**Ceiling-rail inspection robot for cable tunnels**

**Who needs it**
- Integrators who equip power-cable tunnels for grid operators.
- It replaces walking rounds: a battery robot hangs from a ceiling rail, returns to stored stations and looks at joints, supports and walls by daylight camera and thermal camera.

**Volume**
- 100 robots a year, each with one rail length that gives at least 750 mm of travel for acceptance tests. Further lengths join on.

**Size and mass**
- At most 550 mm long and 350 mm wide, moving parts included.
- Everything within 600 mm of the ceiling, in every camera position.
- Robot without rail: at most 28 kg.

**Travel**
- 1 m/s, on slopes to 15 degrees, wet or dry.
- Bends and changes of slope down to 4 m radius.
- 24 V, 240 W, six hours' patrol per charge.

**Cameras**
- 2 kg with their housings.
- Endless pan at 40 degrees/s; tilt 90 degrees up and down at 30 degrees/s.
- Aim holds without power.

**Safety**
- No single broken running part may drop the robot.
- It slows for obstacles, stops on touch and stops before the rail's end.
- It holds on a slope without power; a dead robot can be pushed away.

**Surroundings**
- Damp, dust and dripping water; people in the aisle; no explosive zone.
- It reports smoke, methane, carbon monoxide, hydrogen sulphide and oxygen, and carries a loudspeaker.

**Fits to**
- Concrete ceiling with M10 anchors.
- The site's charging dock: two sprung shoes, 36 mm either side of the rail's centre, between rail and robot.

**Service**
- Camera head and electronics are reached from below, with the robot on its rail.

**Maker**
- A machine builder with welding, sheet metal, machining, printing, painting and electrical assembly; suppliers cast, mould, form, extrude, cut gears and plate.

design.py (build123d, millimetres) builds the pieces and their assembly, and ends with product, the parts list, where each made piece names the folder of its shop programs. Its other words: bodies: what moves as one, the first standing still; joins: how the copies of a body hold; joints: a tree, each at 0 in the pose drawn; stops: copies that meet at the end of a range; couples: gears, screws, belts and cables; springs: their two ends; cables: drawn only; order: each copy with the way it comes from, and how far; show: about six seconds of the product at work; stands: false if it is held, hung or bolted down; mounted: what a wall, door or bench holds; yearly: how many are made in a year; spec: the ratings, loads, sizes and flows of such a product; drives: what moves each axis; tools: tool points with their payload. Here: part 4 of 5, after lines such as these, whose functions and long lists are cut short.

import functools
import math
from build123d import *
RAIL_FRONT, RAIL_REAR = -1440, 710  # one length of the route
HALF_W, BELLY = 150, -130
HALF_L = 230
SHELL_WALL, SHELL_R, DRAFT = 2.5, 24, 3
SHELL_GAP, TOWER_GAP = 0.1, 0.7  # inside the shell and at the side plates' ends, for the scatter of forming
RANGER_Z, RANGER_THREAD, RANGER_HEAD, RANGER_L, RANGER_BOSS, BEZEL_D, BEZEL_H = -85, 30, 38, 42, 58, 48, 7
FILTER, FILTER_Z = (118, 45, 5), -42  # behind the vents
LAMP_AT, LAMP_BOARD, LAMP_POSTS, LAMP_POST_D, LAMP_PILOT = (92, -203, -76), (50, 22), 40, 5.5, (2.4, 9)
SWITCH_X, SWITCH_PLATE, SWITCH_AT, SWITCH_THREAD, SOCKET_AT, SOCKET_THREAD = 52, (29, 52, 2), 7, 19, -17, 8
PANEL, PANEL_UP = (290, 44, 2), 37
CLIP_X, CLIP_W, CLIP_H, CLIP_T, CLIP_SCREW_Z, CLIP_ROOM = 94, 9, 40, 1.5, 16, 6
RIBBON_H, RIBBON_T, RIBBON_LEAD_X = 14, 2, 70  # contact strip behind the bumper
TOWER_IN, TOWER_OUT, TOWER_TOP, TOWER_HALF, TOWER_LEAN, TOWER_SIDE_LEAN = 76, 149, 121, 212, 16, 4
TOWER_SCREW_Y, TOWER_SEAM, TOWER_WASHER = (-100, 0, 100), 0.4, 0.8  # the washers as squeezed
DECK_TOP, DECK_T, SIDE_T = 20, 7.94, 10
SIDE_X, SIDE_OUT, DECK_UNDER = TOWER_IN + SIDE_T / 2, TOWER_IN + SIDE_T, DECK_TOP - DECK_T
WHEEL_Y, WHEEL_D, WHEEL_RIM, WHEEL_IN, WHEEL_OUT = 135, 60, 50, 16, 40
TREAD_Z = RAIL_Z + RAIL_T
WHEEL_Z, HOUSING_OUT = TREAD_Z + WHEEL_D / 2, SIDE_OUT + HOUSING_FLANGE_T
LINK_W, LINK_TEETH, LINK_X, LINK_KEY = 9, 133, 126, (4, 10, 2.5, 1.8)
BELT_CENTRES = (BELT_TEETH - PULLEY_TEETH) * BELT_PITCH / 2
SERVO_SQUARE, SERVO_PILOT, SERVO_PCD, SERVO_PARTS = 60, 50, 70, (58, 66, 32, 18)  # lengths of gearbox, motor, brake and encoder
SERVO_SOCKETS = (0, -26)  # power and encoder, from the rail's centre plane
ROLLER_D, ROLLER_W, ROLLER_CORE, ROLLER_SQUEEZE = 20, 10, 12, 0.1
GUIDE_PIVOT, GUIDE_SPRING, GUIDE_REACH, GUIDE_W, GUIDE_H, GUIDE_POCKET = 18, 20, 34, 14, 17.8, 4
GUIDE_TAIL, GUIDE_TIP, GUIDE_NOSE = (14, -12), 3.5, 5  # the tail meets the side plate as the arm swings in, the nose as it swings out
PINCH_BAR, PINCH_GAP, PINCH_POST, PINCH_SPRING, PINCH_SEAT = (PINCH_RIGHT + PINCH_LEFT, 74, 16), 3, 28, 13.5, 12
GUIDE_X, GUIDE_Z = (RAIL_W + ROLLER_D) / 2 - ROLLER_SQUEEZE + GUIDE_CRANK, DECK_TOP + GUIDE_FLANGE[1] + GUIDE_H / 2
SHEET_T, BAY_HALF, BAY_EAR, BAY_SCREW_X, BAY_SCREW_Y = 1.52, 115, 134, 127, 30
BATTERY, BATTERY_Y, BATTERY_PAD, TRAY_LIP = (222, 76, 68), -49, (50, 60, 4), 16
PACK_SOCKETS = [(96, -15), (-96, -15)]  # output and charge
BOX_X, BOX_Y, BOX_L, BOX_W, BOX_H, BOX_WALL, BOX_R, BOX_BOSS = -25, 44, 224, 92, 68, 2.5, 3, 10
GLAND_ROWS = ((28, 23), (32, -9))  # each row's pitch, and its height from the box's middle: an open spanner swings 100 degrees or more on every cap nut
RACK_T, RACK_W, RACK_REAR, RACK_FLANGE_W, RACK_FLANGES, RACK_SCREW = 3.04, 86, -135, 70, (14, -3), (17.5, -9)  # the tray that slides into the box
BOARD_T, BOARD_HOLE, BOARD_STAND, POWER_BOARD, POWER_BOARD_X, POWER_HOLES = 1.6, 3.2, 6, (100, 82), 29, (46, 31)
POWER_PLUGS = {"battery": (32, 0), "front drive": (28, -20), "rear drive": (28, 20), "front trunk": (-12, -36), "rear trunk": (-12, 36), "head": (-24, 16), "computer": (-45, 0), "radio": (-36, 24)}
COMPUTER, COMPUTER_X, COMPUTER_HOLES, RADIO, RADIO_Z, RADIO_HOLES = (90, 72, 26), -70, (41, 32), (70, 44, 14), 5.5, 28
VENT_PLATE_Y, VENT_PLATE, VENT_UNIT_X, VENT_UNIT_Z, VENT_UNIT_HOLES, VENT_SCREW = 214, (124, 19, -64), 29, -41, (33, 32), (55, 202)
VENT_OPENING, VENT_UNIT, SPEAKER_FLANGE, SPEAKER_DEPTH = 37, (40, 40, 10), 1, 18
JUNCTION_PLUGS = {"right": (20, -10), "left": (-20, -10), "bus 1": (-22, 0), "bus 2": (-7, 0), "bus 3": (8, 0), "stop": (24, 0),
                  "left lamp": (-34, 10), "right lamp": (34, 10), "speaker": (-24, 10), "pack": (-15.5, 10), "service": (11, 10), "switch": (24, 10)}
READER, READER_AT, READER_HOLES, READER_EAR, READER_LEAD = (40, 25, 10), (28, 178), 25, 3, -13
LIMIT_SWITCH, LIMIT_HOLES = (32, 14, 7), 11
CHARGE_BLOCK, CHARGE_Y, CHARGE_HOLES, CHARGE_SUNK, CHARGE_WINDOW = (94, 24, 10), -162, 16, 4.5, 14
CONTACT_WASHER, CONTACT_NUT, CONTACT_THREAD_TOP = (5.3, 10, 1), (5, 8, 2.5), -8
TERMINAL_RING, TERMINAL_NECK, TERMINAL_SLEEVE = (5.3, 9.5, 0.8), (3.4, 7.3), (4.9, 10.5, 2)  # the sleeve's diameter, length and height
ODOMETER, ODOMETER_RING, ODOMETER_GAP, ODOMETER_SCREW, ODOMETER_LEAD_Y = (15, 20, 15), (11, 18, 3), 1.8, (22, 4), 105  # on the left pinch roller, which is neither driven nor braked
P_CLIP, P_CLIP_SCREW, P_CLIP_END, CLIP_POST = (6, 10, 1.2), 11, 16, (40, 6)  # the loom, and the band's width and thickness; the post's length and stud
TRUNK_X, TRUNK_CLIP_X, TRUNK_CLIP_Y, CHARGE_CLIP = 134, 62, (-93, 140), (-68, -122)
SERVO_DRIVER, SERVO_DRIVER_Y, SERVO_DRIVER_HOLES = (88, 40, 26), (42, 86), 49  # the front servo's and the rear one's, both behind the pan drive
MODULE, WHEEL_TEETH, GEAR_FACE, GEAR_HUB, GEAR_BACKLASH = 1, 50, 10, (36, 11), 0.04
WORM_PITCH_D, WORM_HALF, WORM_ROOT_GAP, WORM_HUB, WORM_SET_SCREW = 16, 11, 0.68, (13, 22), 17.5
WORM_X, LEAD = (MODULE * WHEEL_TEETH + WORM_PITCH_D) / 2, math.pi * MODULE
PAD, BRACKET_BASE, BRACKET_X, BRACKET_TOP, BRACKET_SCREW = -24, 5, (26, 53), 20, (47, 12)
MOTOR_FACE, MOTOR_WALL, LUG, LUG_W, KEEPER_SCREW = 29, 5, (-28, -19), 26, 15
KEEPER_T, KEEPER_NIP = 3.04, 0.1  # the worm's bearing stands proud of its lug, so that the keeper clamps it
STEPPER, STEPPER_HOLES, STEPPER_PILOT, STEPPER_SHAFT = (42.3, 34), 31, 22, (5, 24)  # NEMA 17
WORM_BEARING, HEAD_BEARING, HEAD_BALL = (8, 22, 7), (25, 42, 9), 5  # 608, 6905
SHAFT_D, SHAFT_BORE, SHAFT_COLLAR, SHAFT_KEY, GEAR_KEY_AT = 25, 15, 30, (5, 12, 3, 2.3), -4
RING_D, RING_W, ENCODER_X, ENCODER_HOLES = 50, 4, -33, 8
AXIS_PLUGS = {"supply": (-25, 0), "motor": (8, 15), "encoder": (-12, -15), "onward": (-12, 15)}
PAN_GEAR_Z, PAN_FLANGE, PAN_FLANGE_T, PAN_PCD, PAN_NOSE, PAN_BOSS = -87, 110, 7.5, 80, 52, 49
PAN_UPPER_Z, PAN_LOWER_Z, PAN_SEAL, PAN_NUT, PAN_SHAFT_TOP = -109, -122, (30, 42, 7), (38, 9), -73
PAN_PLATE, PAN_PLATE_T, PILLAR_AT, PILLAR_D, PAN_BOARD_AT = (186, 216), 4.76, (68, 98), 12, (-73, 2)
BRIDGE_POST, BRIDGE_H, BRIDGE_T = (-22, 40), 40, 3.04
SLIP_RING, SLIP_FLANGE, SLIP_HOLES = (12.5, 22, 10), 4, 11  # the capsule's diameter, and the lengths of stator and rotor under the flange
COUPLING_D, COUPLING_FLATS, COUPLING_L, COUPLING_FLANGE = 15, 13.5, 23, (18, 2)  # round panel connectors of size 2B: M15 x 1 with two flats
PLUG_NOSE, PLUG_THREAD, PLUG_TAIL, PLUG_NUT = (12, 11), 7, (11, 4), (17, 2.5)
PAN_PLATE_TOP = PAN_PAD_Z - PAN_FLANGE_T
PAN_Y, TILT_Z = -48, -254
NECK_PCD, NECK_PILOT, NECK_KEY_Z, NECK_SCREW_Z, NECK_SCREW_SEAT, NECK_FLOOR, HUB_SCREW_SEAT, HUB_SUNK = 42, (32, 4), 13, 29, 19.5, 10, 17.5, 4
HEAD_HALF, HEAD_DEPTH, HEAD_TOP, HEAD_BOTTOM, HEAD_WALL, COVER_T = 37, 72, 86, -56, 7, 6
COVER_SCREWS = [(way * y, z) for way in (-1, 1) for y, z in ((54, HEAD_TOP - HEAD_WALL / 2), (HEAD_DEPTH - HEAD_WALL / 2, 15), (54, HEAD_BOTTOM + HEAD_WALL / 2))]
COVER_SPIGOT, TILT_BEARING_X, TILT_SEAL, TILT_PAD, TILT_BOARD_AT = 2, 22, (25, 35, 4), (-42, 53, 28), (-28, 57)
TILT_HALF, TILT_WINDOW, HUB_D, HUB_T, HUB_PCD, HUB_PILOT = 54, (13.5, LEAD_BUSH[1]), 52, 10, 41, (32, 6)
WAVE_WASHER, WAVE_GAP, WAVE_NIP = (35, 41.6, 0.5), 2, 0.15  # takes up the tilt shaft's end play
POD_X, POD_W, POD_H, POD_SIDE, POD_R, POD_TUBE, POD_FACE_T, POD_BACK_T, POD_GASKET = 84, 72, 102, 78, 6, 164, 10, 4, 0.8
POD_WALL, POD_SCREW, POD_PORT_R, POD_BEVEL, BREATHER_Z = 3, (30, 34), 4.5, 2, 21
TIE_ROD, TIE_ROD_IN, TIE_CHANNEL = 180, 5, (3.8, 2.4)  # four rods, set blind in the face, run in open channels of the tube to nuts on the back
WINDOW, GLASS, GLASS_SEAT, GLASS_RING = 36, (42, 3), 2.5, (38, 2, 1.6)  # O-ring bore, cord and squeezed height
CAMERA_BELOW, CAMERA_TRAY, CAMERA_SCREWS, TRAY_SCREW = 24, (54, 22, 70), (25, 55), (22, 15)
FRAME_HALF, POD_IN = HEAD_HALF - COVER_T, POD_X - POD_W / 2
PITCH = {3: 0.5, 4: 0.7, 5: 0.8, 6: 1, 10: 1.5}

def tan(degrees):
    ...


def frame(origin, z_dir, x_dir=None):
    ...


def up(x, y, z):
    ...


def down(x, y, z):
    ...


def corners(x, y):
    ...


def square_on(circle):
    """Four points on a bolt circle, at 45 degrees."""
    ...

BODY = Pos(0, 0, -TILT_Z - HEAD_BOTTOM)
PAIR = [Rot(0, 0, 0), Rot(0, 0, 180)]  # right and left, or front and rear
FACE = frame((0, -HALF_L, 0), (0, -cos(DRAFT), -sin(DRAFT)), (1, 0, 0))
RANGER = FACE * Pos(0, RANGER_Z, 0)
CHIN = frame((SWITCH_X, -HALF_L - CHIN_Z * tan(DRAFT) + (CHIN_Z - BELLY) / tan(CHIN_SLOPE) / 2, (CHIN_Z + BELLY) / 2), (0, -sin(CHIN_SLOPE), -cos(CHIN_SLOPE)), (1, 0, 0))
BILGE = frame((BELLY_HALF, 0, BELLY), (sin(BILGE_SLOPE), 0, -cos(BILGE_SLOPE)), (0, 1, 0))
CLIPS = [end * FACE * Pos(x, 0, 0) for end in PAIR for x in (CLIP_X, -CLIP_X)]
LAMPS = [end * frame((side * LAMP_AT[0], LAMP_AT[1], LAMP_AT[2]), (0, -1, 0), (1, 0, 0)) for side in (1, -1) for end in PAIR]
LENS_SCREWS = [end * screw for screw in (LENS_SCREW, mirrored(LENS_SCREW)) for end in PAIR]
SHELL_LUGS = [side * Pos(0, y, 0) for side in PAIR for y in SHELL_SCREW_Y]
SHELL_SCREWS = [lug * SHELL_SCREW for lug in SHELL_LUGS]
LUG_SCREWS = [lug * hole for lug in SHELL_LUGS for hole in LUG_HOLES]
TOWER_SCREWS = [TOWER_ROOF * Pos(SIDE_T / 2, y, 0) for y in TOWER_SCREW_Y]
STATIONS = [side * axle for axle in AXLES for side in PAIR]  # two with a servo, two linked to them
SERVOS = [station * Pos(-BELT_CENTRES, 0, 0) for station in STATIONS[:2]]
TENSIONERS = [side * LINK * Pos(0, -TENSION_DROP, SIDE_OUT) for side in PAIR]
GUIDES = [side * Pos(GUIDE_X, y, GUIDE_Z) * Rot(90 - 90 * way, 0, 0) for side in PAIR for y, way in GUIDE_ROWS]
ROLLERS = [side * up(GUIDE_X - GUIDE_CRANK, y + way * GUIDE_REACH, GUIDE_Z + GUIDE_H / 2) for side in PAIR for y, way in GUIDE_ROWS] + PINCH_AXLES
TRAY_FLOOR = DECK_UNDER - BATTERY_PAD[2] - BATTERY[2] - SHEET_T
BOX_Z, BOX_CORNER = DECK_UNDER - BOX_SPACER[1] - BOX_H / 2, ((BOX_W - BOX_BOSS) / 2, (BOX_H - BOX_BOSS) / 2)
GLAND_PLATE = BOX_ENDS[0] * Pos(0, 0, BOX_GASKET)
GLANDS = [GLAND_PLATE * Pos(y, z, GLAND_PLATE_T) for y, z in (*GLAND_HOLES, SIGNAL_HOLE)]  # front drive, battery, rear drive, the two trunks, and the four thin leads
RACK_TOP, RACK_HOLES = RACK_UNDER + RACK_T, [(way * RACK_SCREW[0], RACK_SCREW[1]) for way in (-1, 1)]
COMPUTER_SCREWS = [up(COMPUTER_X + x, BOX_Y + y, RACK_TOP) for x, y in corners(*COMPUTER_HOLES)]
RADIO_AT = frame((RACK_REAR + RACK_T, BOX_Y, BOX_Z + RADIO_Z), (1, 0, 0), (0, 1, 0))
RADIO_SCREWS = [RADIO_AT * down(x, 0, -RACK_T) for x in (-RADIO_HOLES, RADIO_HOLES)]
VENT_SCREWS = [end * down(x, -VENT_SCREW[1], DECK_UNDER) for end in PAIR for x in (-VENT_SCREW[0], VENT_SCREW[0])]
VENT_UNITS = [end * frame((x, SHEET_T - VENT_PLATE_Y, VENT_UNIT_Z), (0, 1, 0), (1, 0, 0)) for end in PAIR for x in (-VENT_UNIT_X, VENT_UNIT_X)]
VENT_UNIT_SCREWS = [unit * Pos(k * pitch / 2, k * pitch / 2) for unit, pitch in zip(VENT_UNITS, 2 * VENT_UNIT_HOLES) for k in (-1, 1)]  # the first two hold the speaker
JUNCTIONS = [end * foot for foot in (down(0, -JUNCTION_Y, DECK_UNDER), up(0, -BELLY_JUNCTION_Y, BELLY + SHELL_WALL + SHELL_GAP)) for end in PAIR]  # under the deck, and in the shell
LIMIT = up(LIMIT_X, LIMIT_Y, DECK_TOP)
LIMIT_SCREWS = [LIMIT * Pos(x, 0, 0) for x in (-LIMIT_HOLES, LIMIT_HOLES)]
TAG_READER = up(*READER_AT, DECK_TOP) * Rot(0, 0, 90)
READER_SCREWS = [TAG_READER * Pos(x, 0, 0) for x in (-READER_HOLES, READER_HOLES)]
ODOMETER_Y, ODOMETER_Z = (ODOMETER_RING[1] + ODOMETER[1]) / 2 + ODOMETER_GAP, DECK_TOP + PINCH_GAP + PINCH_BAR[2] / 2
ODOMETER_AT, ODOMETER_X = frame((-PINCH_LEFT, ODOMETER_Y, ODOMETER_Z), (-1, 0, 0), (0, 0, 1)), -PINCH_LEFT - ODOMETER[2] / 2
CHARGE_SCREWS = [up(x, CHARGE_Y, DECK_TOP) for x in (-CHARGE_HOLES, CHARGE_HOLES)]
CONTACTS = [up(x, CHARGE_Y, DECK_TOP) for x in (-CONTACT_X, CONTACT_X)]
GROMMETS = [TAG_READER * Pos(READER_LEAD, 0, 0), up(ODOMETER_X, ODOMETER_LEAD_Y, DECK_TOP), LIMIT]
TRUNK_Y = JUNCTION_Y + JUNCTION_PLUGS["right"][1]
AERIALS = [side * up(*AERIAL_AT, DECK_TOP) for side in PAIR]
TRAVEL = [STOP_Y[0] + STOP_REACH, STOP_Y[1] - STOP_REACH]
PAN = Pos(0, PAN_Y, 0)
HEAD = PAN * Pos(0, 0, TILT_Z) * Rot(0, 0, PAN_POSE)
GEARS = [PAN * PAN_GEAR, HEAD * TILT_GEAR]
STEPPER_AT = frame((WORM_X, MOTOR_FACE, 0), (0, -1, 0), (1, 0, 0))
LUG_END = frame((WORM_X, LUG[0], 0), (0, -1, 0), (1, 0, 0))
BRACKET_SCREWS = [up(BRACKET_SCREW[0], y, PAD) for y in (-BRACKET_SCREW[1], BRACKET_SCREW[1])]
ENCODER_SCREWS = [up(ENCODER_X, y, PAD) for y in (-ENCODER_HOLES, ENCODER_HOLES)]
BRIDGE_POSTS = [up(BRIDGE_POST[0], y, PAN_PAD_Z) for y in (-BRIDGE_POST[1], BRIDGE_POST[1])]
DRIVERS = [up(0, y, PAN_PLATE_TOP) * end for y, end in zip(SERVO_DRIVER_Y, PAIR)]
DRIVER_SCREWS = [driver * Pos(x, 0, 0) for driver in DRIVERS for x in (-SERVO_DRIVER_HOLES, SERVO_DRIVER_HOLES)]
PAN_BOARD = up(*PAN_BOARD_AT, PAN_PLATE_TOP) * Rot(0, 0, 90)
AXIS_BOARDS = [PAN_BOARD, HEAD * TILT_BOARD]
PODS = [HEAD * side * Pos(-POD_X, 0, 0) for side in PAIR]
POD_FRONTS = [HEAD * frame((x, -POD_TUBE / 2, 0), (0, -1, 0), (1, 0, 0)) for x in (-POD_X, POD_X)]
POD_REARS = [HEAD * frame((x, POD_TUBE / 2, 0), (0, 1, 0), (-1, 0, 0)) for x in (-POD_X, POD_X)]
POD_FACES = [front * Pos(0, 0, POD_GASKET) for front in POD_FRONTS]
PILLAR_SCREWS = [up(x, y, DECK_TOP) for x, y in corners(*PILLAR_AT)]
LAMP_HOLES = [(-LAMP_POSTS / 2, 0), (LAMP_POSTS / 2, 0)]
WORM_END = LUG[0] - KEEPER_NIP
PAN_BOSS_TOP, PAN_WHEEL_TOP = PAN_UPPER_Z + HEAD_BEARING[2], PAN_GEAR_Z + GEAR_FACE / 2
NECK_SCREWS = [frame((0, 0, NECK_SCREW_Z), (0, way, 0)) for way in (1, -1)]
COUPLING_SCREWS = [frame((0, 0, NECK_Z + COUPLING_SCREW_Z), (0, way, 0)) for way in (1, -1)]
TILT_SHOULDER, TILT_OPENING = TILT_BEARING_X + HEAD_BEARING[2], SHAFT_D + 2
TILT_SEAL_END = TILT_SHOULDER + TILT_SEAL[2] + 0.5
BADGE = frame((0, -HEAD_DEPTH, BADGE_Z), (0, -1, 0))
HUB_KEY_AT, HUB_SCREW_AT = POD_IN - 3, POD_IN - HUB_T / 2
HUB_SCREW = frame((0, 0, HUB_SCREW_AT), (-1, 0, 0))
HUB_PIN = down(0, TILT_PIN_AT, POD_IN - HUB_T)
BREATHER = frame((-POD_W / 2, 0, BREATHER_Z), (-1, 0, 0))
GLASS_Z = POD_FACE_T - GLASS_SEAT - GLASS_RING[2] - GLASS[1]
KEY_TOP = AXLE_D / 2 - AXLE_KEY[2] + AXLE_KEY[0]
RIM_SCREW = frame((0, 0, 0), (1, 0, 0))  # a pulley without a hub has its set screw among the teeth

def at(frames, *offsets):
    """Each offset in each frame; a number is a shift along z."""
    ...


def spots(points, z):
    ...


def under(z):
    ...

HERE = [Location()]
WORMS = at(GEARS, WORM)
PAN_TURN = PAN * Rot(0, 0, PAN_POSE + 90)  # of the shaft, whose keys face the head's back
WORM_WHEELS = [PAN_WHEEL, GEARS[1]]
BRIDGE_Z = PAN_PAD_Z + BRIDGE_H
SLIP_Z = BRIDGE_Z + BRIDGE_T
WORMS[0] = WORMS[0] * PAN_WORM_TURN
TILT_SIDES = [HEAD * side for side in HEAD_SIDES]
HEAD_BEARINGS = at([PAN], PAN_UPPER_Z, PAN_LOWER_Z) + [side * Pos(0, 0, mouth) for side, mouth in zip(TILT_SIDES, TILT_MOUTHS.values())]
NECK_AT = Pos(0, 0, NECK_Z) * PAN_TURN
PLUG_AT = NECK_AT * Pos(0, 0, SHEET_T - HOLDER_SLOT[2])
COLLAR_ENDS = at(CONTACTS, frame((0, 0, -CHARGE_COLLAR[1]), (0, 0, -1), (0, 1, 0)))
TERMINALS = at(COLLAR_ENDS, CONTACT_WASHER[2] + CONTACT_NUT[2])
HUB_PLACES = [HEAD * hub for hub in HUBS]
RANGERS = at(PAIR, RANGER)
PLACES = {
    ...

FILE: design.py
    "Computer": [up(COMPUTER_X, BOX_Y, RACK_TOP)],
    "Computer screw": at(COMPUTER_SCREWS, COMPUTER[2]),
    "Radio": [RADIO_AT],
    "Radio screw": RADIO_SCREWS,
    "Aerial": AERIALS,
    "Aerial nut": at(AERIALS, under(-DECK_T)),
    "Vent bracket": PAIR,
    "Vent bracket screw": at(VENT_SCREWS, SHEET_T),
    "Speaker": at(VENT_UNITS[:1], under(-SHEET_T)),
    "Gas module": VENT_UNITS[1:2],
    "Air module": VENT_UNITS[2:3],
    "Fan": VENT_UNITS[3:],
    "Speaker screw": at(VENT_UNIT_SCREWS[:2], under(-SHEET_T - SPEAKER_FLANGE)),
    "Vent unit screw": at(VENT_UNIT_SCREWS[2:], under(-SHEET_T)),
    "Vent unit nut": VENT_UNIT_SCREWS[:2] + at(VENT_UNIT_SCREWS[2:], VENT_UNIT[2]),
    "Junction": at(JUNCTIONS, BOARD_STAND),
    "Limit switch": [LIMIT],
    "Limit switch screw": at(LIMIT_SCREWS, LIMIT_SWITCH[2]),
    "Tag reader": [TAG_READER],
    "Reader screw": at(READER_SCREWS, READER_EAR),
    "Charge block": [up(0, CHARGE_Y, DECK_TOP)],
    "Charge block screw": at(CHARGE_SCREWS, CHARGE_BLOCK[2] - CHARGE_SUNK),
    "Charge contact": CONTACTS,
    "Contact washer": COLLAR_ENDS,
    "Contact thin nut": at(COLLAR_ENDS, CONTACT_WASHER[2]),
    "Ring terminal": TERMINALS,
    "Contact nut": at(TERMINALS, TERMINAL_RING[2]),
    "Pillar": spots(corners(*PILLAR_AT), PAN_PLATE_TOP),
    "Pillar top screw": PILLAR_SCREWS,
    "Pillar foot screw": [down(x, y, PAN_PLATE_TOP - PAN_PLATE_T) for x, y in corners(*PILLAR_AT)],
    "Pan plate": HERE,
    "Servo driver": DRIVERS,
    "Driver screw": at(DRIVER_SCREWS, 2),
    "Axis board": at(AXIS_BOARDS, BOARD_STAND),
    "Pan base": [PAN],
    "Pan base screw": [PAN * down(x, y, PAN_PLATE_TOP - PAN_PLATE_T) for x, y in square_on(PAN_PCD)],
    "Head bearing outer": HEAD_BEARINGS,
    "Head bearing inner": HEAD_BEARINGS,
    "Pan seal": at([PAN], BELLY + 0.5),
    "Pan shaft": [PAN_TURN],
    "Bearing spacer": at([PAN], PAN_LOWER_Z + HEAD_BEARING[2]),
    "Pan spacer": at([PAN], PAN_BOSS_TOP),
    "Pan nut": at([PAN], PAN_WHEEL_TOP),
    "Shaft key": at(WORM_WHEELS, GEAR_KEY_AT) + at([NECK_AT], NECK_KEY_Z) + at(HUB_PLACES, HUB_KEY_AT),
    "Worm wheel": WORM_WHEELS,
    "Encoder ring": at(GEARS, 0.5 - GEAR_HUB[1]),
    "Encoder reader": GEARS,
    "Encoder screw": at(at(GEARS, *ENCODER_SCREWS), -PAD - GEAR_FACE / 2 - 1),
    "Worm bracket": GEARS,
    "Bracket screw": at(at(GEARS, *BRACKET_SCREWS), BRACKET_BASE),
    "Worm": WORMS,
    "Worm set screw": at(WORMS, frame((0, STEPPER_SHAFT[0] / 2 - 0.5 + 4, WORM_SET_SCREW), (0, 1, 0))),
    "Worm bearing outer": at(WORMS, WORM_END),
    "Worm bearing inner": at(WORMS, WORM_END),
    "Worm washer": at(WORMS, under(WORM_END)),
    "Worm screw": at(WORMS, under(WORM_END - 1)),
    "Bearing keeper": at(at(GEARS, LUG_END), KEEPER_NIP),
    "Keeper screw": at(at(GEARS, LUG_END), *spots([(0, -KEEPER_SCREW), (0, KEEPER_SCREW)], KEEPER_NIP + KEEPER_T)),
    "Stepper": at(GEARS, STEPPER_AT),
    "Stepper shaft": at(WORMS, Pos(0, 0, MOTOR_FACE) * Rot(0, 180, 0)),
    "Stepper screw": at(at(GEARS, STEPPER_AT), *spots(corners(STEPPER_HOLES / 2, STEPPER_HOLES / 2), MOTOR_WALL)),
    "Bridge standoff": at([PAN], *BRIDGE_POSTS),
    "Slip ring bridge": at([PAN], BRIDGE_Z),
    "Bridge screw": at([PAN], *at(BRIDGE_POSTS, BRIDGE_H + BRIDGE_T), *spots([(-SLIP_HOLES, 0), (SLIP_HOLES, 0)], SLIP_Z + SLIP_FLANGE)),
    "Slip ring": at([PAN], SLIP_Z),
    "Slip ring rotor": at([PAN], SLIP_Z),
    "Neck coupling": [NECK_AT],
    "Coupling set screw": at(at([PAN_TURN], *COUPLING_SCREWS), COUPLING_FLATS / 2 + 5),
    "Plug holder": at([PLUG_AT], -SHEET_T),
    "Neck plug": [PLUG_AT],
    "Plug nut": at([PLUG_AT], under(-SHEET_T)),
    "Shaft sleeve": at([PAN], SLIP_Z - sum(SLIP_RING[1:]) + 1),
    "Shell gasket": HERE,
    "Shell lug": SHELL_LUGS,
    "Lug screw": at(LUG_SCREWS, SHEET_T),
    "Lug nut": at(SHELL_SCREWS, under(-SHELL_WALL - SHELL_GAP - SHEET_T)),
    "Shell": HERE,
    "Shell washer": at(SHELL_SCREWS, -0.1),
    "Shell screw": at(SHELL_SCREWS, TOWER_WASHER),
    "Filter mat": at(PAIR, FACE * down(0, FILTER_Z, -SHELL_WALL)),
    "Right lens": PAIR,
    "Left lens": PAIR,
    "Lens screw": LENS_SCREWS,
    "Lamp board": at(LAMPS, -BOARD_T),
    "Lamp screw": at(LAMPS, *[down(x, y, -BOARD_T) for x, y in LAMP_HOLES]),
    "Side panel": at(PAIR, BILGE * Pos(0, PANEL_UP, 0)),
    "Ranger bezel": RANGERS,
    "Ranger": at(RANGERS, 2),
    "Ranger nut": at(RANGERS, under(-SHELL_WALL)),
    "Switch plate": [CHIN],
    "Power switch": [CHIN * up(0, SWITCH_AT, SWITCH_PLATE[2])],
    "Switch nut": [CHIN * down(0, SWITCH_AT, -SHELL_WALL)],
    "Service socket": [CHIN * up(0, SOCKET_AT, SWITCH_PLATE[2])],
    "Socket nut": [CHIN * down(0, SOCKET_AT, -SHELL_WALL)],
    "Contact strip": PAIR,
    "Bumper": PAIR,
    "Bumper clip": CLIPS,
    "Clip screw": at(CLIPS, *spots([(0, CLIP_SCREW_Z), (0, -CLIP_SCREW_Z)], CLIP_T + 1)),
    "Clip nut": at(CLIPS, down(0, -CLIP_SCREW_Z, -SHELL_WALL)),
    "Tower cover": PAIR,
    "Tower washer": at(at(PAIR, *TOWER_SCREWS), -0.1),
    "Tower screw": at(at(PAIR, *TOWER_SCREWS), TOWER_WASHER),
    "Neck": [NECK_AT],
    "Neck screw": at([NECK_AT], *spots(square_on(NECK_PCD), NECK_FLOOR)),
    "Neck cross screw": at(at([NECK_AT], *NECK_SCREWS), NECK_SCREW_SEAT),
    "Head frame": [HEAD],
    "Drive cover": [HEAD],
    "Plain cover": [HEAD],
    "Cover screw": at([HEAD], *[frame((way * HEAD_HALF, y, z), (way, 0, 0)) for way in (-1, 1) for y, z in COVER_SCREWS]),
    "Status lamp": [HEAD * BADGE],
    "Status lamp nut": at([HEAD * BADGE], under(-HEAD_WALL)),
    "Tilt seal": at(TILT_SIDES, under(TILT_SEAL_END)),
    "Wave washer": at(TILT_SIDES[1:], TILT_SHOULDER - WAVE_GAP - WAVE_NIP),
    "Tilt shaft": GEARS[1:],
    "Lead bush": at(GEARS[1:], frame((-SHAFT_BORE / 2, 0, TILT_WINDOW[0]), (-1, 0, 0))),
    "Tilt spacer": at(GEARS[1:], -TILT_BEARING_X),
    "Pod hub": HUB_PLACES,
    "Tilt stop pin": at(HUB_PLACES[:1], HUB_PIN * Pos(0, 0, -HUB_T)),
    "Hub screw": at(HUB_PLACES, *[down(x, y, POD_IN - HUB_T + HUB_SUNK) for x, y in square_on(HUB_PCD)]),
    "Hub cross screw": at(at(HUB_PLACES, HUB_SCREW), HUB_SCREW_SEAT),
    "Pod tube": PODS,
    "Breather": at(PODS, BREATHER),
    "Pod gasket": at(POD_FRONTS + POD_REARS, -0.1),
    "Pod face": POD_FACES,
    "Tie rod": at(POD_FACES, *[down(x, y, 0) for x, y in corners(*POD_SCREW)]),
    "Pod back": at(POD_REARS, POD_GASKET),
    "Tie rod nut": at(POD_REARS, *spots(corners(*POD_SCREW), POD_GASKET + POD_BACK_T)),
    "Window seal": at(POD_FACES, POD_FACE_T - GLASS_SEAT - GLASS_RING[2] / 2),
    "Glass window": at(POD_FACES[:1], GLASS_Z),
    "Germanium window": at(POD_FACES[1:], GLASS_Z),
    "Window ring": POD_FACES,
    "Camera tray": POD_FACES,
    "Camera tray screw": at(POD_FACES, *[down(x, y, -SHEET_T) for x, y in corners(*TRAY_SCREW)]),
    "Zoom camera": POD_FACES[:1],
    "Thermal core": POD_FACES[1:],
    "Camera screw": at(POD_FACES, *[frame((0, -CAMERA_BELOW - SHEET_T, -z), (0, -1, 0)) for z in CAMERA_SCREWS]),
}


def placed(name, piece):
    return [BODY * place * piece for place in PLACES[name]]


# ---- Words for the product's description
def copies(name, *numbers):
    return [f"{name}-{k}" for k in numbers or range(1, len(PLACES[name]) + 1)]


def every(*names):
    return [copy for name in names for copy in copies(name)]


def share(name, k, count):
    """The copies of a piece that belong to the k-th of count like units."""
    each = len(PLACES[name]) // count
    return copies(name)[(k - 1) * each:k * each]


def place_of(copy):
    name, _, number = copy.rpartition("-")
    return PLACES[name][int(number) - 1]


def point(place):
    return [round(v, 3) for v in (BODY * place).position]


def way(place, local=(0, 0, 1)):
    return [round(v, 5) for v in (place * Pos(*local)).position - place.position]


def put(names, local=(0, 0, 1), travel=40, like=None):
    """One step a copy, each coming along an axis of its own place, or of the place like."""
    return [{"put": [name], "from": way(like or place_of(name), local), "travel": travel} for name in names]


def put_unit(names, local=(0, 0, 1), travel=40, like=None):
    return [{"put": names, "from": way(like or place_of(names[0]), local), "travel": travel}]


def aside(name, steps, like=Location(), local=(0, 0, 1), travel=120):
    """Built on the bench, then brought in as one."""
    return [{"group": name, "steps": steps}, {"put": ["@" + name], "from": way(like, local), "travel": travel}]


def start(*names):
    return [{"put": list(names)}]


def hinge(name, on, place, **more):
    return {"name": name, "type": "hinge", "on": on, "moves": name, "at": point(place), "axis": way(place), **more}


def thread(outside, d, place, a, b, pitch=None):
    return {"male": outside, "d": d, "pitch": pitch or PITCH[d], "from": list((place * Pos(0, 0, a)).position), "to": list((place * Pos(0, 0, b)).position)}


def male(d, a, b, pitch=None):
    return thread(True, d, Location(), a, b, pitch)


def females(d, points, a, b, pitch=None):
    return [thread(False, d, Pos(x, y, 0), a, b, pitch) for x, y in points]


def made(folder, material, finish, **more):
    return {"folder": folder, "material": material, "finish": finish, **more}


def bought(name, material, finish, grams, threads=(), **more):
    return {"bought": name, "material": material, "finish": finish, "grams": grams, **({"threads": threads} if threads else {}), **more}


BACK, PLUS_X, MINUS_X = (0, 0, -1), (1, 0, 0), (-1, 0, 0)
CAMERA_THREADS = [thread(False, 3, frame((0, -CAMERA_BELOW, -z), (0, -1, 0)), 0, -6) for z in CAMERA_SCREWS]
RIM_THREAD = [thread(False, 5, RIM_SCREW, KEY_TOP + 0.3, 16)]
AXLE_NAMES, LINK_NAMES = every("Drive axle", "Idler axle"), every("Link pulley", "Plain link pulley")
GUIDE_COUNT, WHEEL_COUNT = len(GUIDES), len(STATIONS)

# ---- What moves as one
BODIES = {"rail": every("Rail", "Hanger", "Hanger screw", "Hanger nut", "Fishplate", "Fishplate screw", "Limit magnet", "Rail tag", "Stop sleeve", "Stop buffer", "Stop washer", "Stop screw", "Stop nut")}
for k in range(1, WHEEL_COUNT + 1):
    BODIES[f"wheel {k}"] = [AXLE_NAMES[k - 1], LINK_NAMES[k - 1], *share("Wheel bearing inner", k, 4), f"Pulley screw-{k + 4}",
                            *[f"{n}-{k}" for n in ("Axle spacer", "Circlip", "Axle key", "Wheel hub", "Tyre", "Wheel washer", "Wheel screw", "Link key")]]
for k in (1, 2):
    BODIES[f"wheel {k}"] += [f"Axle key-{k + 4}", f"Axle pulley-{k}", f"Pulley screw-{k + 8}"]
    BODIES[f"servo {k}"] = [f"Travel servo output-{k}", f"Axle key-{k + 6}", f"Pulley-{k}", *share("Pulley screw", k, 5)]
    BODIES[f"tensioner {k}"] = [f"Tension bearing outer-{k}"]
for k in range(1, GUIDE_COUNT + 1):
    BODIES[f"guide {k}"] = [f"Guide arm-{k}", *share("Guide bush", k, GUIDE_COUNT), f"Roller core-{k}", f"Roller screw-{k}"]
BODIES["pinch"] = [*every("Pinch bar", "Odometer", "Odometer screw"), *copies("Roller core", 9, 10), *copies("Roller screw", 9, 10)]
BODIES.update({f"roller {k}": [copy] for k, copy in enumerate(copies("Roller tyre"), 1)})
BODIES["roller 10"] += ["Odometer rotor-1"]
for k, name in enumerate(("pan worm", "tilt worm"), 1):
    BODIES[name] = [f"{n}-{k}" for n in ("Worm", "Worm set screw", "Worm bearing inner", "Worm washer", "Worm screw", "Stepper shaft")]
BODIES["pan"] = [
    *every("Pan shaft", "Bearing spacer", "Pan spacer", "Pan nut", "Slip ring rotor", "Neck coupling", "Shaft sleeve", "Neck", "Neck screw", "Neck cross screw", "Head frame", "Drive cover", "Plain cover",
           "Coupling set screw", "Plug holder", "Neck plug", "Plug nut", "Cover screw", "Status lamp", "Status lamp nut", "Tilt seal", "Wave washer"),
    "Worm wheel-1", "Encoder ring-1", *copies("Shaft key", 1, 3), *copies("Head bearing inner", 1, 2), *copies("Head bearing outer", 3, 4), *share("Board standoff", 3, 4), *share("Board screw", 3, 5),
    *[copy for n in ("Axis board", "Encoder reader", "Encoder screw", "Worm bracket", "Bracket screw", "Worm bearing outer", "Bearing keeper", "Keeper screw", "Stepper", "Stepper screw") for copy in share(n, 2, 2)]]
BODIES["tilt"] = [
    *every("Tilt shaft", "Tilt spacer", "Pod hub", "Tilt stop pin", "Hub screw", "Hub cross screw", "Pod tube", "Breather", "Pod gasket", "Pod face", "Tie rod", "Pod back", "Tie rod nut", "Window seal",
           "Glass window", "Germanium window", "Window ring", "Camera tray", "Camera tray screw", "Zoom camera", "Thermal core", "Camera screw"),
    "Lead bush-1", "Worm wheel-2", "Encoder ring-2", *copies("Shaft key", 2, 4, 5), *copies("Head bearing inner", 3, 4)]
BODIES["carriage"] = [copy for copy in every(*PLACES) if not any(copy in body for body in BODIES.values())]

# Screws without a lock nut are set with medium thread locker, which also seals the threads that run through into box and head; those that touch the ABS
# covers go in dry. The head's covers, the neck, the hubs with their keyways, the tie rods' nuts, the charge block and contacts, the tension posts and the feet of the side plates are bedded
# in liquid gasket. Neither is listed as a join
JOINS = [
    *[[f"Side dowel-{k}", f"Side plate-{(k + 1) // 2}", "press"] for k in range(1, 5)],
    *[[f"Wheel bearing outer-{k}", f"Bearing housing-{(k + 1) // 2}", "press"] for k in range(1, 9)],
    *[[f"Wheel bearing inner-{k}", AXLE_NAMES[(k - 1) // 2], "press"] for k in range(1, 9)],
    *[[f"Circlip-{k}", AXLE_NAMES[k - 1], "snap"] for k in range(1, 5)],
    *[[f"Tyre-{k}", f"Wheel hub-{k}", "overmould"] for k in range(1, 5)],
    *[[f"Tension bearing inner-{k}", f"Tension post-{k}", "press"] for k in (1, 2)],
    *[[f"Guide bush-{k}", f"Guide arm-{(k + 1) // 2}", "press"] for k in range(1, 2 * GUIDE_COUNT + 1)],
    *[[f"Head bearing inner-{k}", seat, "press"] for k, seat in enumerate(("Pan shaft-1", "Pan shaft-1", "Tilt shaft-1", "Tilt shaft-1"), 1)],
    ["Pan seal-1", "Pan base-1", "press"], ["Tilt seal-1", "Drive cover-1", "press"], ["Tilt seal-2", "Plain cover-1", "press"],
    ["Shaft sleeve-1", "Slip ring rotor-1", "press"], ["Shaft sleeve-1", "Pan shaft-1", "press"], ["Odometer rotor-1", "Roller tyre-10", "glue"],
    ["Tilt stop pin-1", "Pod hub-1", "press"], ["Lead bush-1", "Tilt shaft-1", "glue"],
    *[[copy, "Deck-1", "press"] for copy in copies("Deck grommet")],
    *[[f"Lug nut-{k}", f"Shell lug-{k}", "press"] for k in range(1, 5)],
    *[[copy, "Deck-1", "glue"] for copy in every("Belt kerb", "Shell gasket")],
    *[[copy, "Rail-1", "glue"] for copy in every("Limit magnet", "Rail tag")],
    *[[f"Worm bearing inner-{k}", f"Worm-{k}", "press"] for k in (1, 2)],
    *[[f"Encoder ring-{k}", f"Worm wheel-{k}", "glue"] for k in (1, 2)],
    *[[copy, "Shell-1", "glue"] for copy in every("Right lens", "Left lens", "Side panel", "Filter mat", "Shell standoff", "Contact strip", "Bumper")],  # MS polymer; a bumper is primed and bonded at its two returns only, and floats under its clips
    *[[copy, "Battery-1", "glue"] for copy in copies("Battery pad")]]

GUIDE_SWING = math.degrees(math.acos((TOWER_IN - GUIDE_X - GUIDE_W / 2) / math.hypot(GUIDE_NOSE, GUIDE_REACH)) - math.atan2(GUIDE_REACH, GUIDE_NOSE))
JOINTS = [
    {"name": "travel", "type": "slide", "on": "rail", "moves": "carriage", "at": point(Pos(0, 0, TREAD_Z)), "axis": [0, 1, 0], "range": TRAVEL},  # on site the rail runs the tunnel's length
    hinge("pan", "carriage", PAN * Pos(0, 0, PAN_UPPER_Z)),
    hinge("tilt", "pan", GEARS[1], range=[-90, 90]),
    hinge("pan worm", "carriage", WORMS[0]),
    hinge("tilt worm", "pan", WORMS[1]),
    *[hinge(f"wheel {k}", "carriage", place) for k, place in enumerate(at(STATIONS, SIDE_X), 1)],
    *[hinge(f"servo {k}", "carriage", place) for k, place in enumerate(at(SERVOS, SIDE_OUT), 1)],
    *[hinge(f"tensioner {k}", "carriage", place) for k, place in enumerate(at(TENSIONERS, LINK_X - SIDE_OUT), 1)],
    # Guides and pinch bar rest on the rail at 0, and follow bends and changes of slope down to a radius of 3.5 m. Off the rail the guides go on 3 degrees
    # to their tails, and the bar 4 mm to its screws' heads, with their springs still seated. Such a crest takes 2.6 mm, and leaves 104 N of the 143
    *[hinge(f"guide {k}", "carriage", place, range=[GUIDE_SWING, 0]) for k, place in enumerate(GUIDES, 1)],
    {"name": "pinch", "type": "slide", "on": "carriage", "moves": "pinch", "at": point(Pos(0, 0, DECK_TOP)), "axis": [0, 0, 1], "range": [-PINCH_GAP, 0]},
    *[hinge(f"roller {k}", f"guide {k}" if k <= GUIDE_COUNT else "pinch", place) for k, place in enumerate(at(ROLLERS, ROLLER_CORE / 2), 1)]]

# ---- Order of assembly
def bearing(name, k):
    return [f"{name} bearing outer-{k}", f"{name} bearing inner-{k}"]


def roller_steps(k):
    return put_unit([f"Roller core-{k}", f"Roller tyre-{k}"]) + put([f"Roller screw-{k}"])


def station_steps(k):
    """The bearings are pressed in by their outer rings, with the spacer between them; the axle is pressed in while the far inner ring stands on a tube."""
    unit = (start(f"Bearing housing-{k}") + put_unit(bearing("Wheel", 2 * k - 1), BACK) + put([f"Axle spacer-{k}"]) + put_unit(bearing("Wheel", 2 * k)) + put([AXLE_NAMES[k - 1]], BACK, 90)
            + put([f"Circlip-{k}"]) + put(copies("Axle key", k, *[k + 4] * (k <= 2)), PLUS_X))
    wheel = start(f"Wheel hub-{k}") + [{"put": [f"Tyre-{k}"], "in_place": "poured"}]  # injected round the primed hub in its mould
    return (aside(f"axle unit {k}", unit, STATIONS[k - 1]) + put(share("Housing screw", k, 4)) + aside(f"tyred wheel {k}", wheel, STATIONS[k - 1], BACK, 40)
            + put([f"Wheel washer-{k}", f"Wheel screw-{k}"]))


def side_steps(k):
    return (start(f"Side plate-{k}") + put(share("Side dowel", k, 2), BACK) + put(share("Hook", k, 2), MINUS_X) + put(share("Hook screw", k, 2))
            + station_steps(k) + station_steps(k + 2))


def link_steps(k):
    """The tensioner goes in last, under the slack belt."""
    steps = [step for n in (k, k + 2) for step in put([f"Link key-{n}"], PLUS_X, 15) + put([LINK_NAMES[n - 1]]) + put([f"Pulley screw-{n + 4}"], travel=15)]
    return (steps + [{"put": [f"Link belt-{k}"], "in_place": "wound"}]  # endless: hooked over the flanged pulley, then slid onto the plain one with 5 mm to spare
            + aside(f"tension unit {k}", start(f"Tension post-{k}") + put_unit(bearing("Tension", k)), TENSIONERS[k - 1], travel=60) + put([f"Tension washer-{k}", f"Tension screw-{k}"], travel=70))


def guide_steps(k):
    return aside(f"guide unit {k}", start(f"Guide arm-{k}") + put(share("Guide bush", k, GUIDE_COUNT)) + roller_steps(k))


def servo_steps(k):
    """The servo is pushed from behind into its pulley, which already lies in the belt; then it is pulled down its slots and screwed tight."""
    servo = start(f"Travel servo-{k}", f"Travel servo output-{k}") + put([f"Axle key-{k + 6}"], PLUS_X)
    return (put([f"Axle pulley-{k}"]) + put([f"Pulley screw-{k + 8}"], travel=15)
            + [{"put": [f"Belt-{k}"], "in_place": "wound"}]  # endless: hung over the wheel's pulley and fed down the deck's window
            + put([f"Pulley-{k}"]) + aside(f"keyed servo {k}", servo, SERVOS[k - 1], BACK, 60) + put(share("Servo screw", k, 2)) + put(share("Pulley screw", k, 5), travel=10))


def worm_steps(k):
    """The worm unit slides into mesh from the side."""
    unit = (start(f"Worm bracket-{k}") + put_unit(bearing("Worm", k), BACK) + put([f"Bearing keeper-{k}"]) + put(share("Keeper screw", k, 2)) + put([f"Worm-{k}"], travel=70)
            + put([f"Worm washer-{k}", f"Worm screw-{k}"]) + put_unit([f"Stepper-{k}", f"Stepper shaft-{k}"], BACK) + put(share("Stepper screw", k, 2), travel=15) + put([f"Worm set screw-{k}"], travel=8))
    return (aside(f"worm unit {k}", unit, GEARS[k - 1], PLUS_X, 60) + put(share("Bracket screw", k, 2)) + put([f"Encoder reader-{k}"], MINUS_X) + put(share("Encoder screw", k, 2)))


def worm_wheel_steps(k):
    return start(f"Worm wheel-{k}") + put([f"Encoder ring-{k}"], BACK)


def board_steps(k, *boards):
    return put(share("Board standoff", k, 4)) + put(boards, travel=15) + put(share("Board screw", k, 5))


def pod_steps(k):
    window, camera = (("Glass window-1", "Zoom camera-1"), ("Germanium window-1", "Thermal core-1"))[k - 1]
    optics = (start(f"Pod face-{k}") + put([f"Window seal-{k}", window, f"Window ring-{k}", f"Camera tray-{k}"], BACK) + put(share("Camera tray screw", k, 2))
              + put([camera], BACK, 100) + put(share("Camera screw", k, 2)) + put(share("Tie rod", k, 2)))
    hub = 3 - k
    pod = (start(f"Pod tube-{k}") + put([f"Pod hub-{hub}"], BACK) + put(copies("Tilt stop pin") * (hub == 1)) + put(share("Hub screw", hub, 2)) + put([f"Breather-{k}", f"Pod gasket-{k}"])
           + aside(f"optics {k}", optics, POD_FACES[k - 1], travel=TIE_ROD) + put([f"Pod gasket-{k + 2}", f"Pod back-{k}"]) + put(share("Tie rod nut", k, 2)))
    return put([f"Shaft key-{hub + 3}"], PLUS_X) + aside(f"pod {k}", pod, HUB_PLACES[hub - 1], travel=40) + put([f"Hub cross screw-{hub}"])


PAN_STEPS = (
    start("Pan base-1") + aside("pan spindle", start("Pan shaft-1") + put_unit(bearing("Head", 2), travel=60) + put(["Bearing spacer-1"], travel=60), local=BACK, travel=70)
    + put_unit(bearing("Head", 1)) + put(["Pan seal-1"], BACK) + put(["Pan spacer-1"])
    + put(copies("Shaft key", 1, 3), PLUS_X) + aside("pan wheel", worm_wheel_steps(1)) + put(["Pan nut-1"]) + worm_steps(1) + put(copies("Bridge standoff"))
    + put(["Shaft sleeve-1", "Slip ring bridge-1"]) + put_unit(["Slip ring-1", "Slip ring rotor-1"]) + put(copies("Bridge screw")) + put(["Neck coupling-1"], BACK)
    + put(copies("Coupling set screw"), travel=10) + put(["Pan plate-1"], BACK) + put(copies("Pan base screw")) + put(every("Servo driver", "Driver screw")) + board_steps(2, "Axis board-1"))
SHELL_STEPS = (
    start("Shell-1") + put(every("Right lens", "Left lens"), (0, 1, 0), 30) + put(every("Lens screw", "Filter mat"), travel=20) + put(copies("Lamp board"), BACK, 20) + put(copies("Lamp screw"), travel=20)
    + put(every("Side panel", "Ranger bezel", "Ranger", "Ranger nut", "Switch plate", "Power switch", "Switch nut", "Service socket", "Socket nut"), travel=50)
    + put(copies("Shell standoff") + copies("Junction", 3, 4) + share("Board screw", 5, 5), travel=15)
    + put(every("Contact strip", "Bumper"), (0, -1, 0), 100) + put(copies("Bumper clip")) + put(copies("Clip screw")[1::2]) + put(copies("Clip nut"), travel=15))
TILT_SPINDLE_STEPS = (
    start("Tilt shaft-1") + put(["Lead bush-1"]) + put(["Shaft key-2"], PLUS_X) + aside("tilt wheel", worm_wheel_steps(2), GEARS[1], BACK) + put(["Tilt spacer-1"], BACK, 60)
    + put_unit(bearing("Head", 3)) + put_unit(bearing("Head", 4)))
TILT_STEPS = start("Drive cover-1") + put(["Tilt seal-1"]) + aside("tilt spindle", TILT_SPINDLE_STEPS, GEARS[1]) + worm_steps(2) + board_steps(3, "Axis board-2")
HEAD_STEPS = (
    start("Head frame-1") + aside("plug unit", start("Plug holder-1") + put(["Neck plug-1", "Plug nut-1"]), travel=40) + put(["Neck-1"]) + put(copies("Neck screw"))
    + aside("tilt drive", TILT_STEPS, GEARS[1], BACK) + put(share("Cover screw", 1, 2)) + put(["Status lamp-1", "Status lamp nut-1"], travel=16)
    + aside("bearing cover", start("Plain cover-1") + put(["Tilt seal-2"]) + put(["Wave washer-1"], BACK), GEARS[1]) + put(share("Cover screw", 2, 2)) + pod_steps(1) + pod_steps(2))
RACK_STEPS = (  # the cables are drawn through their glands before their plugs are crimped on
    start("Electronics tray-1") + put(every("Gland plate", "Electronics tray screw", "Signal gland", "Gland", "Radio", "Radio screw")) + board_steps(1, "Power board-1") + put(every("Computer", "Computer screw")))
BOX_STEPS = (
    start("Electronics box-1") + put(every("Box gasket", "Box back") + share("Box end screw", 2, 2)) + aside("electronics", RACK_STEPS, GLAND_PLATE, travel=BOX_L + 10)
    + put(share("Box end screw", 1, 2)))
ROBOT_STEPS = (
    start("Deck-1") + put(every("Deck grommet", "Belt kerb")) + put(every("Shell gasket", "Pillar"), BACK) + put(every("Pillar top screw", "Pinch spring"))
    + [step for k in range(1, 5) for step in aside(f"lug {k}", start(f"Shell lug-{k}") + put([f"Lug nut-{k}"], travel=10), local=BACK)] + put(copies("Lug screw"))
    + aside("pinch unit", start("Pinch bar-1") + roller_steps(9) + roller_steps(10) + put(every("Odometer rotor", "Odometer", "Odometer screw"))) + put(copies("Pinch post"))
    + [step for k in range(1, GUIDE_COUNT + 1) for step in guide_steps(k)] + put(copies("Guide pivot"))
    + put(copies("Motor plate"), MINUS_X) + put(every("Motor plate screw", "Lift pad", "Lift pad screw", "Limit switch", "Limit switch screw"))
    + aside("charge unit", start("Charge block-1") + put(every("Charge contact", "Contact washer", "Contact thin nut")))
    + put(every("Charge block screw", "Ring terminal", "Contact nut", "Tag reader", "Reader screw") + ["Cable clip-5", "Cable clip screw-5"])
    + aside("right side", side_steps(1)) + aside("left side", side_steps(2)) + put(every("Side screw", "Guide spring", "Guide adjuster"))
    + servo_steps(1) + servo_steps(2) + put(copies("Belt guard"), BACK, 80) + put(copies("Guard screw"))
    + link_steps(1) + link_steps(2) + put(every("Aerial", "Aerial nut", "Box spacer")) + aside("box", BOX_STEPS, local=BACK, travel=150) + put(copies("Box screw"), travel=20)
    + aside("battery", start("Battery tray-1") + put(every("Battery", "Battery pad"), travel=90), local=BACK, travel=150) + put(copies("Tray screw"))
    + aside("front vents", start("Vent bracket-1") + put(every("Speaker", "Gas module", "Speaker screw") + copies("Vent unit screw", 1, 2) + share("Vent unit nut", 1, 2)), local=BACK)
    + aside("rear vents", start("Vent bracket-2") + put(every("Air module", "Fan") + copies("Vent unit screw", 3, 4, 5, 6) + share("Vent unit nut", 2, 2)), local=BACK)
    + put(copies("Vent bracket screw"), travel=12) + board_steps(4, "Junction-1", "Junction-2") + aside("pan drive", PAN_STEPS, local=BACK) + put(copies("Pillar foot screw"))
    + put(copies("Cable clip post") + copies("Cable clip")[:-1] + copies("Cable clip screw")[:-1])
    + aside("shell", SHELL_STEPS, local=BACK, travel=200) + put(every("Shell washer", "Shell screw") + copies("Clip screw")[::2])
    + aside("head", HEAD_STEPS, local=BACK, travel=60) + put(copies("Neck cross screw")) + put(every("Tower cover", "Tower washer", "Tower screw"), travel=120))
ORDER = (
    start("Rail-1") + put(every("Hanger", "Hanger screw", "Hanger nut", "Fishplate", "Fishplate screw"), travel=25) + put(every("Limit magnet", "Rail tag"), BACK)
    + aside("robot", ROBOT_STEPS, local=(0, 1, 0), travel=RAIL_REAR + HALF_L + 50)
    + [step for k in range(1, 5) for step in put_unit([f"Stop sleeve-{k}", f"Stop buffer-{k}"])] + put(every("Stop washer", "Stop screw", "Stop nut"), travel=110))


# ---- Wiring
def lead(d, route, colour="black rubber", on=Location()):
    """A cable round its corners (x, y, z) in the frame on; a body's name in the route takes over the corners after it."""
    body, stations = "carriage", []
    for item in route:
        if isinstance(item, str):
            body = item
        else:
            stations.append((body, (BODY * on * Pos(*item)).position))
    ways = [(b[1] - a[1]).normalized() for a, b in zip(stations, stations[1:])]
    through = [(*stations[0], ways[0])]
    for (body, corner), before, after in zip(stations[1:], ways, ways[1:]):
        reach = 3.2 * d * tan(before.get_angle(after) / 2)
        through += [(body, corner - before * reach, before), (body, corner + after * reach, after)]
    through.append((*stations[-1], ways[-1]))
    return {"d": d, "finish": colour, "through": [[body, [round(v, 2) for v in spot], [round(v, 4) for v in heading]] for body, spot, heading in through]}


def off(place, *heights):
    """Corners on a place's own z axis."""
    return [tuple((place * Pos(0, 0, z)).position) for z in heights]


def power_plug(name, z):
    """Up from a plug of the power board to a height."""
    x, y, top = (PLACES["Power board"][0] * Pos(*POWER_PLUGS[name], BOARD_T)).position
    return [(x, y, top), (x, y, z)]


def axis_plug(board, name, rise):
    return off(board * Pos(*AXIS_PLUGS[name]), BOARD_STAND + BOARD_T + rise, BOARD_STAND + BOARD_T)


def gland(k, inside, outside):
    return off(GLANDS[k], -inside, outside)


def signal_gland(name, inside, outside):
    return off(GLANDS[-1] * Pos(*SEAL_HOLES[name]), -inside, outside)


def socket(k, name, rise):
    """From a height over a junction into one of its sockets."""
    return off(JUNCTIONS[k] * Pos(*JUNCTION_PLUGS[name]), BOARD_STAND + BOARD_T + rise, BOARD_STAND + BOARD_T)


def camera_lead(side, back):
    """From the neck, by a loop down the front wall that pays out the whole tilt range, through the tilt shaft's window to one pod."""
    window, wall, loop = TILT_WINDOW[0] + 1.7 * side, side * (TILT_HALF + 4), 16.5 + 2 * side
    return lead(3, ["pan", (2 * side, -2.5, NECK_PLUG), (2 * side, -2.5, 58), (loop, -36, 54), (loop, -53, 14), (loop, -53, -36), (loop, -32, -36), "tilt", (window, -32, 0), (window, 0, 0),
                    (wall, 0, 0), (wall, 45, 0), (side * POD_X, 45, 0), (side * POD_X, back - POD_TUBE / 2 - POD_GASKET, 0)], "blue plastic", HEAD)


NECK_PLUG, SLIP_LEADS, DRIVER_Z = PLUG_AT.position.Z - PLUG_THREAD - PLUG_TAIL[1] - TILT_Z, SLIP_Z + SLIP_FLANGE / 2, PAN_PLATE_TOP + SERVO_DRIVER[2] / 2
PACK_X, PACK_Y, PACK_Z = PACK_SOCKETS[0][0], BATTERY_Y + PACK_SOCKETS[0][1], TRAY_FLOOR + SHEET_T - 7
COMPUTER_TOP, RADIO_FACE, DRIVER_SIDE = RACK_TOP + COMPUTER[2], RACK_REAR + RACK_T + RADIO[2], SERVO_DRIVER[0] / 2
DRIVER_FRONT, DRIVER_REAR, PAN_SOCKET_Y = SERVO_DRIVER_Y[0] - SERVO_DRIVER[1] / 2, SERVO_DRIVER_Y[1] + SERVO_DRIVER[1] / 2, PAN_Y + MOTOR_FACE + STEPPER[1] - 5
HIGH, OVER_RELAYS = BOX_Z + GLAND_ROWS[0][1], RACK_TOP + BOARD_STAND + BOARD_T + 20
CLIPPED_Z = DECK_UNDER - P_CLIP[0] / 2 - P_CLIP[2]
TRUNK_Z = CLIPPED_Z - CLIP_POST[0]
SEAL_HOLES = {"head": (2.4, 1.4), "Ethernet": (-2.6, 1.4), "right aerial": (2, -3), "left aerial": (-2, -3)}

# Rails: 21 to 29.4 V from the seven-cell pack (30 A). It is charged only through its own charge port, whose diode leaves the terminals dead: from the deck
#   contacts at the site's dock, or at 2 A from pins 1 and 2 of the service socket, by the front junction's fuse and diode.
#   Switched, 2.5 A: through the lit main switch to both converters, and on through the watchdog contact to the stop loop and every relay coil.
#   Drives, 12 A each: through a 15 A fuse, a 16 A relay and two pins of its own to each servo driver, which feeds its motor (4.2 A, 12 A peak).
#   Permit, 0.6 A: through a fuse and a relay of its own to both drivers' enable inputs and brake supply pins. Nothing that a motor feeds back reaches it.
#   Head, 1.5 A: through its own relay to the pan board, and on through the slip ring to the tilt board; each drives its stepper (1.3 A) and reads its encoder.
#   12 V, 2 A: computer, radio, rangers, tag reader, fan, lamp boards, and through the slip ring both cameras.
#   5 V, 1 A: gas and air modules, odometer, and the speaker's amplifier, which takes the computer's audio output. The status lamp hangs on the tilt board.
# Stop loop: front strip, limit switch and rear strip hold the drive and permit relays through a latching contact. Once it opens the brakes fall in and stay in,
#   while the head goes on looking. The computer reads where it opened, and its reset contact bridges it only to back away at a creep; the main switch and the
#   watchdog contact always cut everything. The rangers slow the robot from 1 m before an obstacle to a creep of 0.04 m/s, from which it stops within the bumper's 3.4 mm.
#   24 V on the service socket's third pin, against its fourth, lifts both brakes, so that a dead robot can be pushed.
# Signals: CAN rides in the drive cables, RS485 in the head cable and in the two trunks to the junctions; one lead takes both cameras' Ethernet to the slip ring.
# The shell's units plug into the two junctions in its belly. One loom at each end joins these to the deck's, with slack to lower the shell 150 mm and unplug it.
# The trunks lie in clips on four posts, and the dock's leads in a fifth clip on the deck.
CABLES = [
    lead(7, [*power_plug("battery", HIGH), *off(GLANDS[1], 45), (135, 27, -56), (100, -8, -92), (PACK_X, PACK_Y, -92), (PACK_X, PACK_Y, PACK_Z)], "orange plastic"),
    lead(7, [power_plug("front drive", HIGH)[0], *gland(0, 37, 44), (137, 8, -50), (84, 14, -78), (70, 40, DRIVER_Z), (DRIVER_SIDE, 40, DRIVER_Z)], "orange plastic"),
    lead(7, [power_plug("rear drive", HIGH)[0], *gland(2, 37, 44), (133, 78, -66), (100, 80, DRIVER_Z), (DRIVER_SIDE, 80, DRIVER_Z)], "orange plastic"),
    *[lead(5.5, [*power_plug(name, OVER_RELAYS), (48, BOX_Y + POWER_PLUGS[name][1], OVER_RELAYS), *gland(k, 20, TRUNK_X - GLANDS[k].position.X),
                 (TRUNK_X, TRUNK_CLIP_Y[end] - way * 20, TRUNK_Z), (TRUNK_X, way * TRUNK_Y, TRUNK_Z), *socket(end, plug, DECK_UNDER - BOARD_STAND - BOARD_T - TRUNK_Z)])
      for name, k, way, end, plug in (("front trunk", 3, -1, 0, "right"), ("rear trunk", 4, 1, 1, "left"))],
    *[lead(6, [*socket(end, top, 24.5)[::-1], (-128, way * TRUNK_Y, -20), (-128, way * 165, -82), *socket(end + 2, top, 38)], "grey plastic")
      for way, end, top in ((-1, 0, "left"), (1, 1, "right"))],
    lead(4, [*power_plug("head", -12), (50, 53, -12), *signal_gland("head", 14, 37), (126, 56, -70), (100, 74, -70), (-73, 76, -70), *axis_plug(PAN_BOARD, "supply", 24)], "grey plastic"),
    lead(4, [*power_plug("computer", -4), (-50, BOX_Y, -4), (-50, BOX_Y, COMPUTER_TOP)]),
    lead(3, [*power_plug("radio", -8), (RADIO_FACE, BOX_Y + POWER_PLUGS["radio"][1], -8)]),
    lead(4, [(-95, 54, COMPUTER_TOP), (-95, 54, -5.5), (RADIO_FACE, 54, -5.5)], "blue plastic"),
    lead(3.5, [(-40, 36, COMPUTER_TOP), (-40, 36, -7.5), (50, 35, -7.5), *signal_gland("Ethernet", 14, 37), (125, 41, -62), (90, 34, -62), (0, 26, -62), (0, 0, SLIP_LEADS), (0, PAN_Y + 9, SLIP_LEADS)], "blue plastic"),
    lead(2, [(RADIO_FACE, 62, -12), (-10, 53, -16), (50, 53, -17), *signal_gland("right aerial", 14, 32), (124, 48, -50), (112, 90, -48), *off(AERIALS[0], -52, -14)]),
    lead(2, [(RADIO_FACE, 30, -12), (50, 34, -14), *signal_gland("left aerial", 14, 32), (124, 40, -50), (119, -89.5, -42), (-95, -89.5, -36), *off(AERIALS[1], -52, -14)]),
    *[lead(3, [*off(terminal * Pos(TERMINAL_NECK[1] + TERMINAL_SLEEVE[1] / 2, 0), TERMINAL_SLEEVE[2]), (terminal.position.X, CHARGE_CLIP[1] - gap, terminal.position.Z - TERMINAL_SLEEVE[2]),
               (-58, CHARGE_CLIP[1] - gap, CLIPPED_Z), (-100, CHARGE_CLIP[1] - gap, CLIPPED_Z), (-100, CHARGE_CLIP[1] - gap, -86 - gap), (-PACK_X, PACK_Y + gap, -86 - gap), (-PACK_X, PACK_Y + gap, PACK_Z)], colour)
      for terminal, gap, colour in zip(TERMINALS, (1.5, -1.5), ("black plastic", "red plastic"))],
    *[lead(d, [*route, (-way * x, way * WHEEL_Y, DRIVER_Z), (-way * x, way * WHEEL_Y, WHEEL_Z - BELT_CENTRES - SERVO_SQUARE / 2 - 6)], colour)
      for x, d, colour, lane, past in zip(SERVO_SOCKETS, (6, 4), ("orange plastic", "green plastic"), (-44, -50), (-88, -104))
      for way, route in ((-1, [(lane + 12, DRIVER_FRONT, DRIVER_Z), (lane + 12, 10, DRIVER_Z), (lane, -20, DRIVER_Z), (lane, past, DRIVER_Z)]), (1, [(-x, DRIVER_REAR, DRIVER_Z)]))],
    *[cable for end in PAIR for cable in (
        *[lead(3, [(side * LAMP_AT[0], LAMP_AT[1] + BOARD_T, LAMP_AT[2]), (side * LAMP_AT[0], -186, LAMP_AT[2]), (side * 70, -165, -98), *socket(2, plug, 20)], on=end) for side, plug in ((-1, "left lamp"), (1, "right lamp"))],
        lead(3, [*off(RANGER, 2 - RANGER_L, -52), *socket(2, "bus 3", 28)], on=end),
        lead(2, [*off(FACE * Pos(RIBBON_LEAD_X, 0), 0, -14), (67, -210, -45), (56, -176, -68), (40, -150, -72), *socket(2, "stop", 32)], on=end),
        lead(3, [(VENT_UNIT_X, SHEET_T + VENT_UNIT[2] - VENT_PLATE_Y, VENT_UNIT_Z), (VENT_UNIT_X, -190, VENT_UNIT_Z), *socket(0, "bus 3" if end is PAIR[0] else "right lamp", 18)], on=end))],
    lead(3, [(-VENT_UNIT_X, SPEAKER_DEPTH - VENT_PLATE_Y, VENT_UNIT_Z), (-VENT_UNIT_X, -181, VENT_UNIT_Z), *socket(0, "speaker", 14)]),
    lead(3, [(VENT_UNIT_X, VENT_PLATE_Y - SHEET_T - VENT_UNIT[2], VENT_UNIT_Z), (VENT_UNIT_X, 190, VENT_UNIT_Z), *socket(1, "bus 1", 18)]),
    lead(3, [*off(PLACES["Power switch"][0], -30, -42), (40, -150, -78), *socket(2, "switch", 36)], "red plastic"),
    lead(3, [*off(PLACES["Service socket"][0], -16, -28), (20, -151, -94), *socket(2, "service", 22)]),
    lead(3.5, [*socket(0, "pack", 14)[::-1], (-34, -205, -10), (-105, -196, -10), (-105, -122, -10), (-105, -122, -86), (-PACK_X - 4, PACK_Y, -86), (-PACK_X - 4, PACK_Y, PACK_Z)], "red plastic"),
    lead(3, [*off(GROMMETS[0], 0, -12), (READER_AT[0], 168, -2), (READER_AT[0], 168, -30), *socket(1, "bus 3", 34)]),
    lead(3, ["pinch", (ODOMETER_X, ODOMETER_Y + ODOMETER[1] / 2, ODOMETER_Z), "carriage", *off(GROMMETS[1], ODOMETER_Z - DECK_TOP, -18), (0, 162, 1), (2, 170, -11), *socket(1, "bus 2", 17.5)]),
    lead(3, [*off(LIMIT, 0, -18), (52, -150, 2), (52, -182, -10), *socket(0, "stop", 14.5)]),
    lead(3, [(WORM_X - STEPPER[0] / 2 - 4, PAN_SOCKET_Y, PAN_GEAR_Z), (-45, PAN_SOCKET_Y, PAN_GEAR_Z), *axis_plug(PAN_BOARD, "motor", 22)], "red plastic"),
    lead(3, [(-RING_D / 2 - 13.5, PAN_Y, -99), (-58, PAN_Y, -99), *axis_plug(PAN_BOARD, "encoder", 13)], "green plastic"),
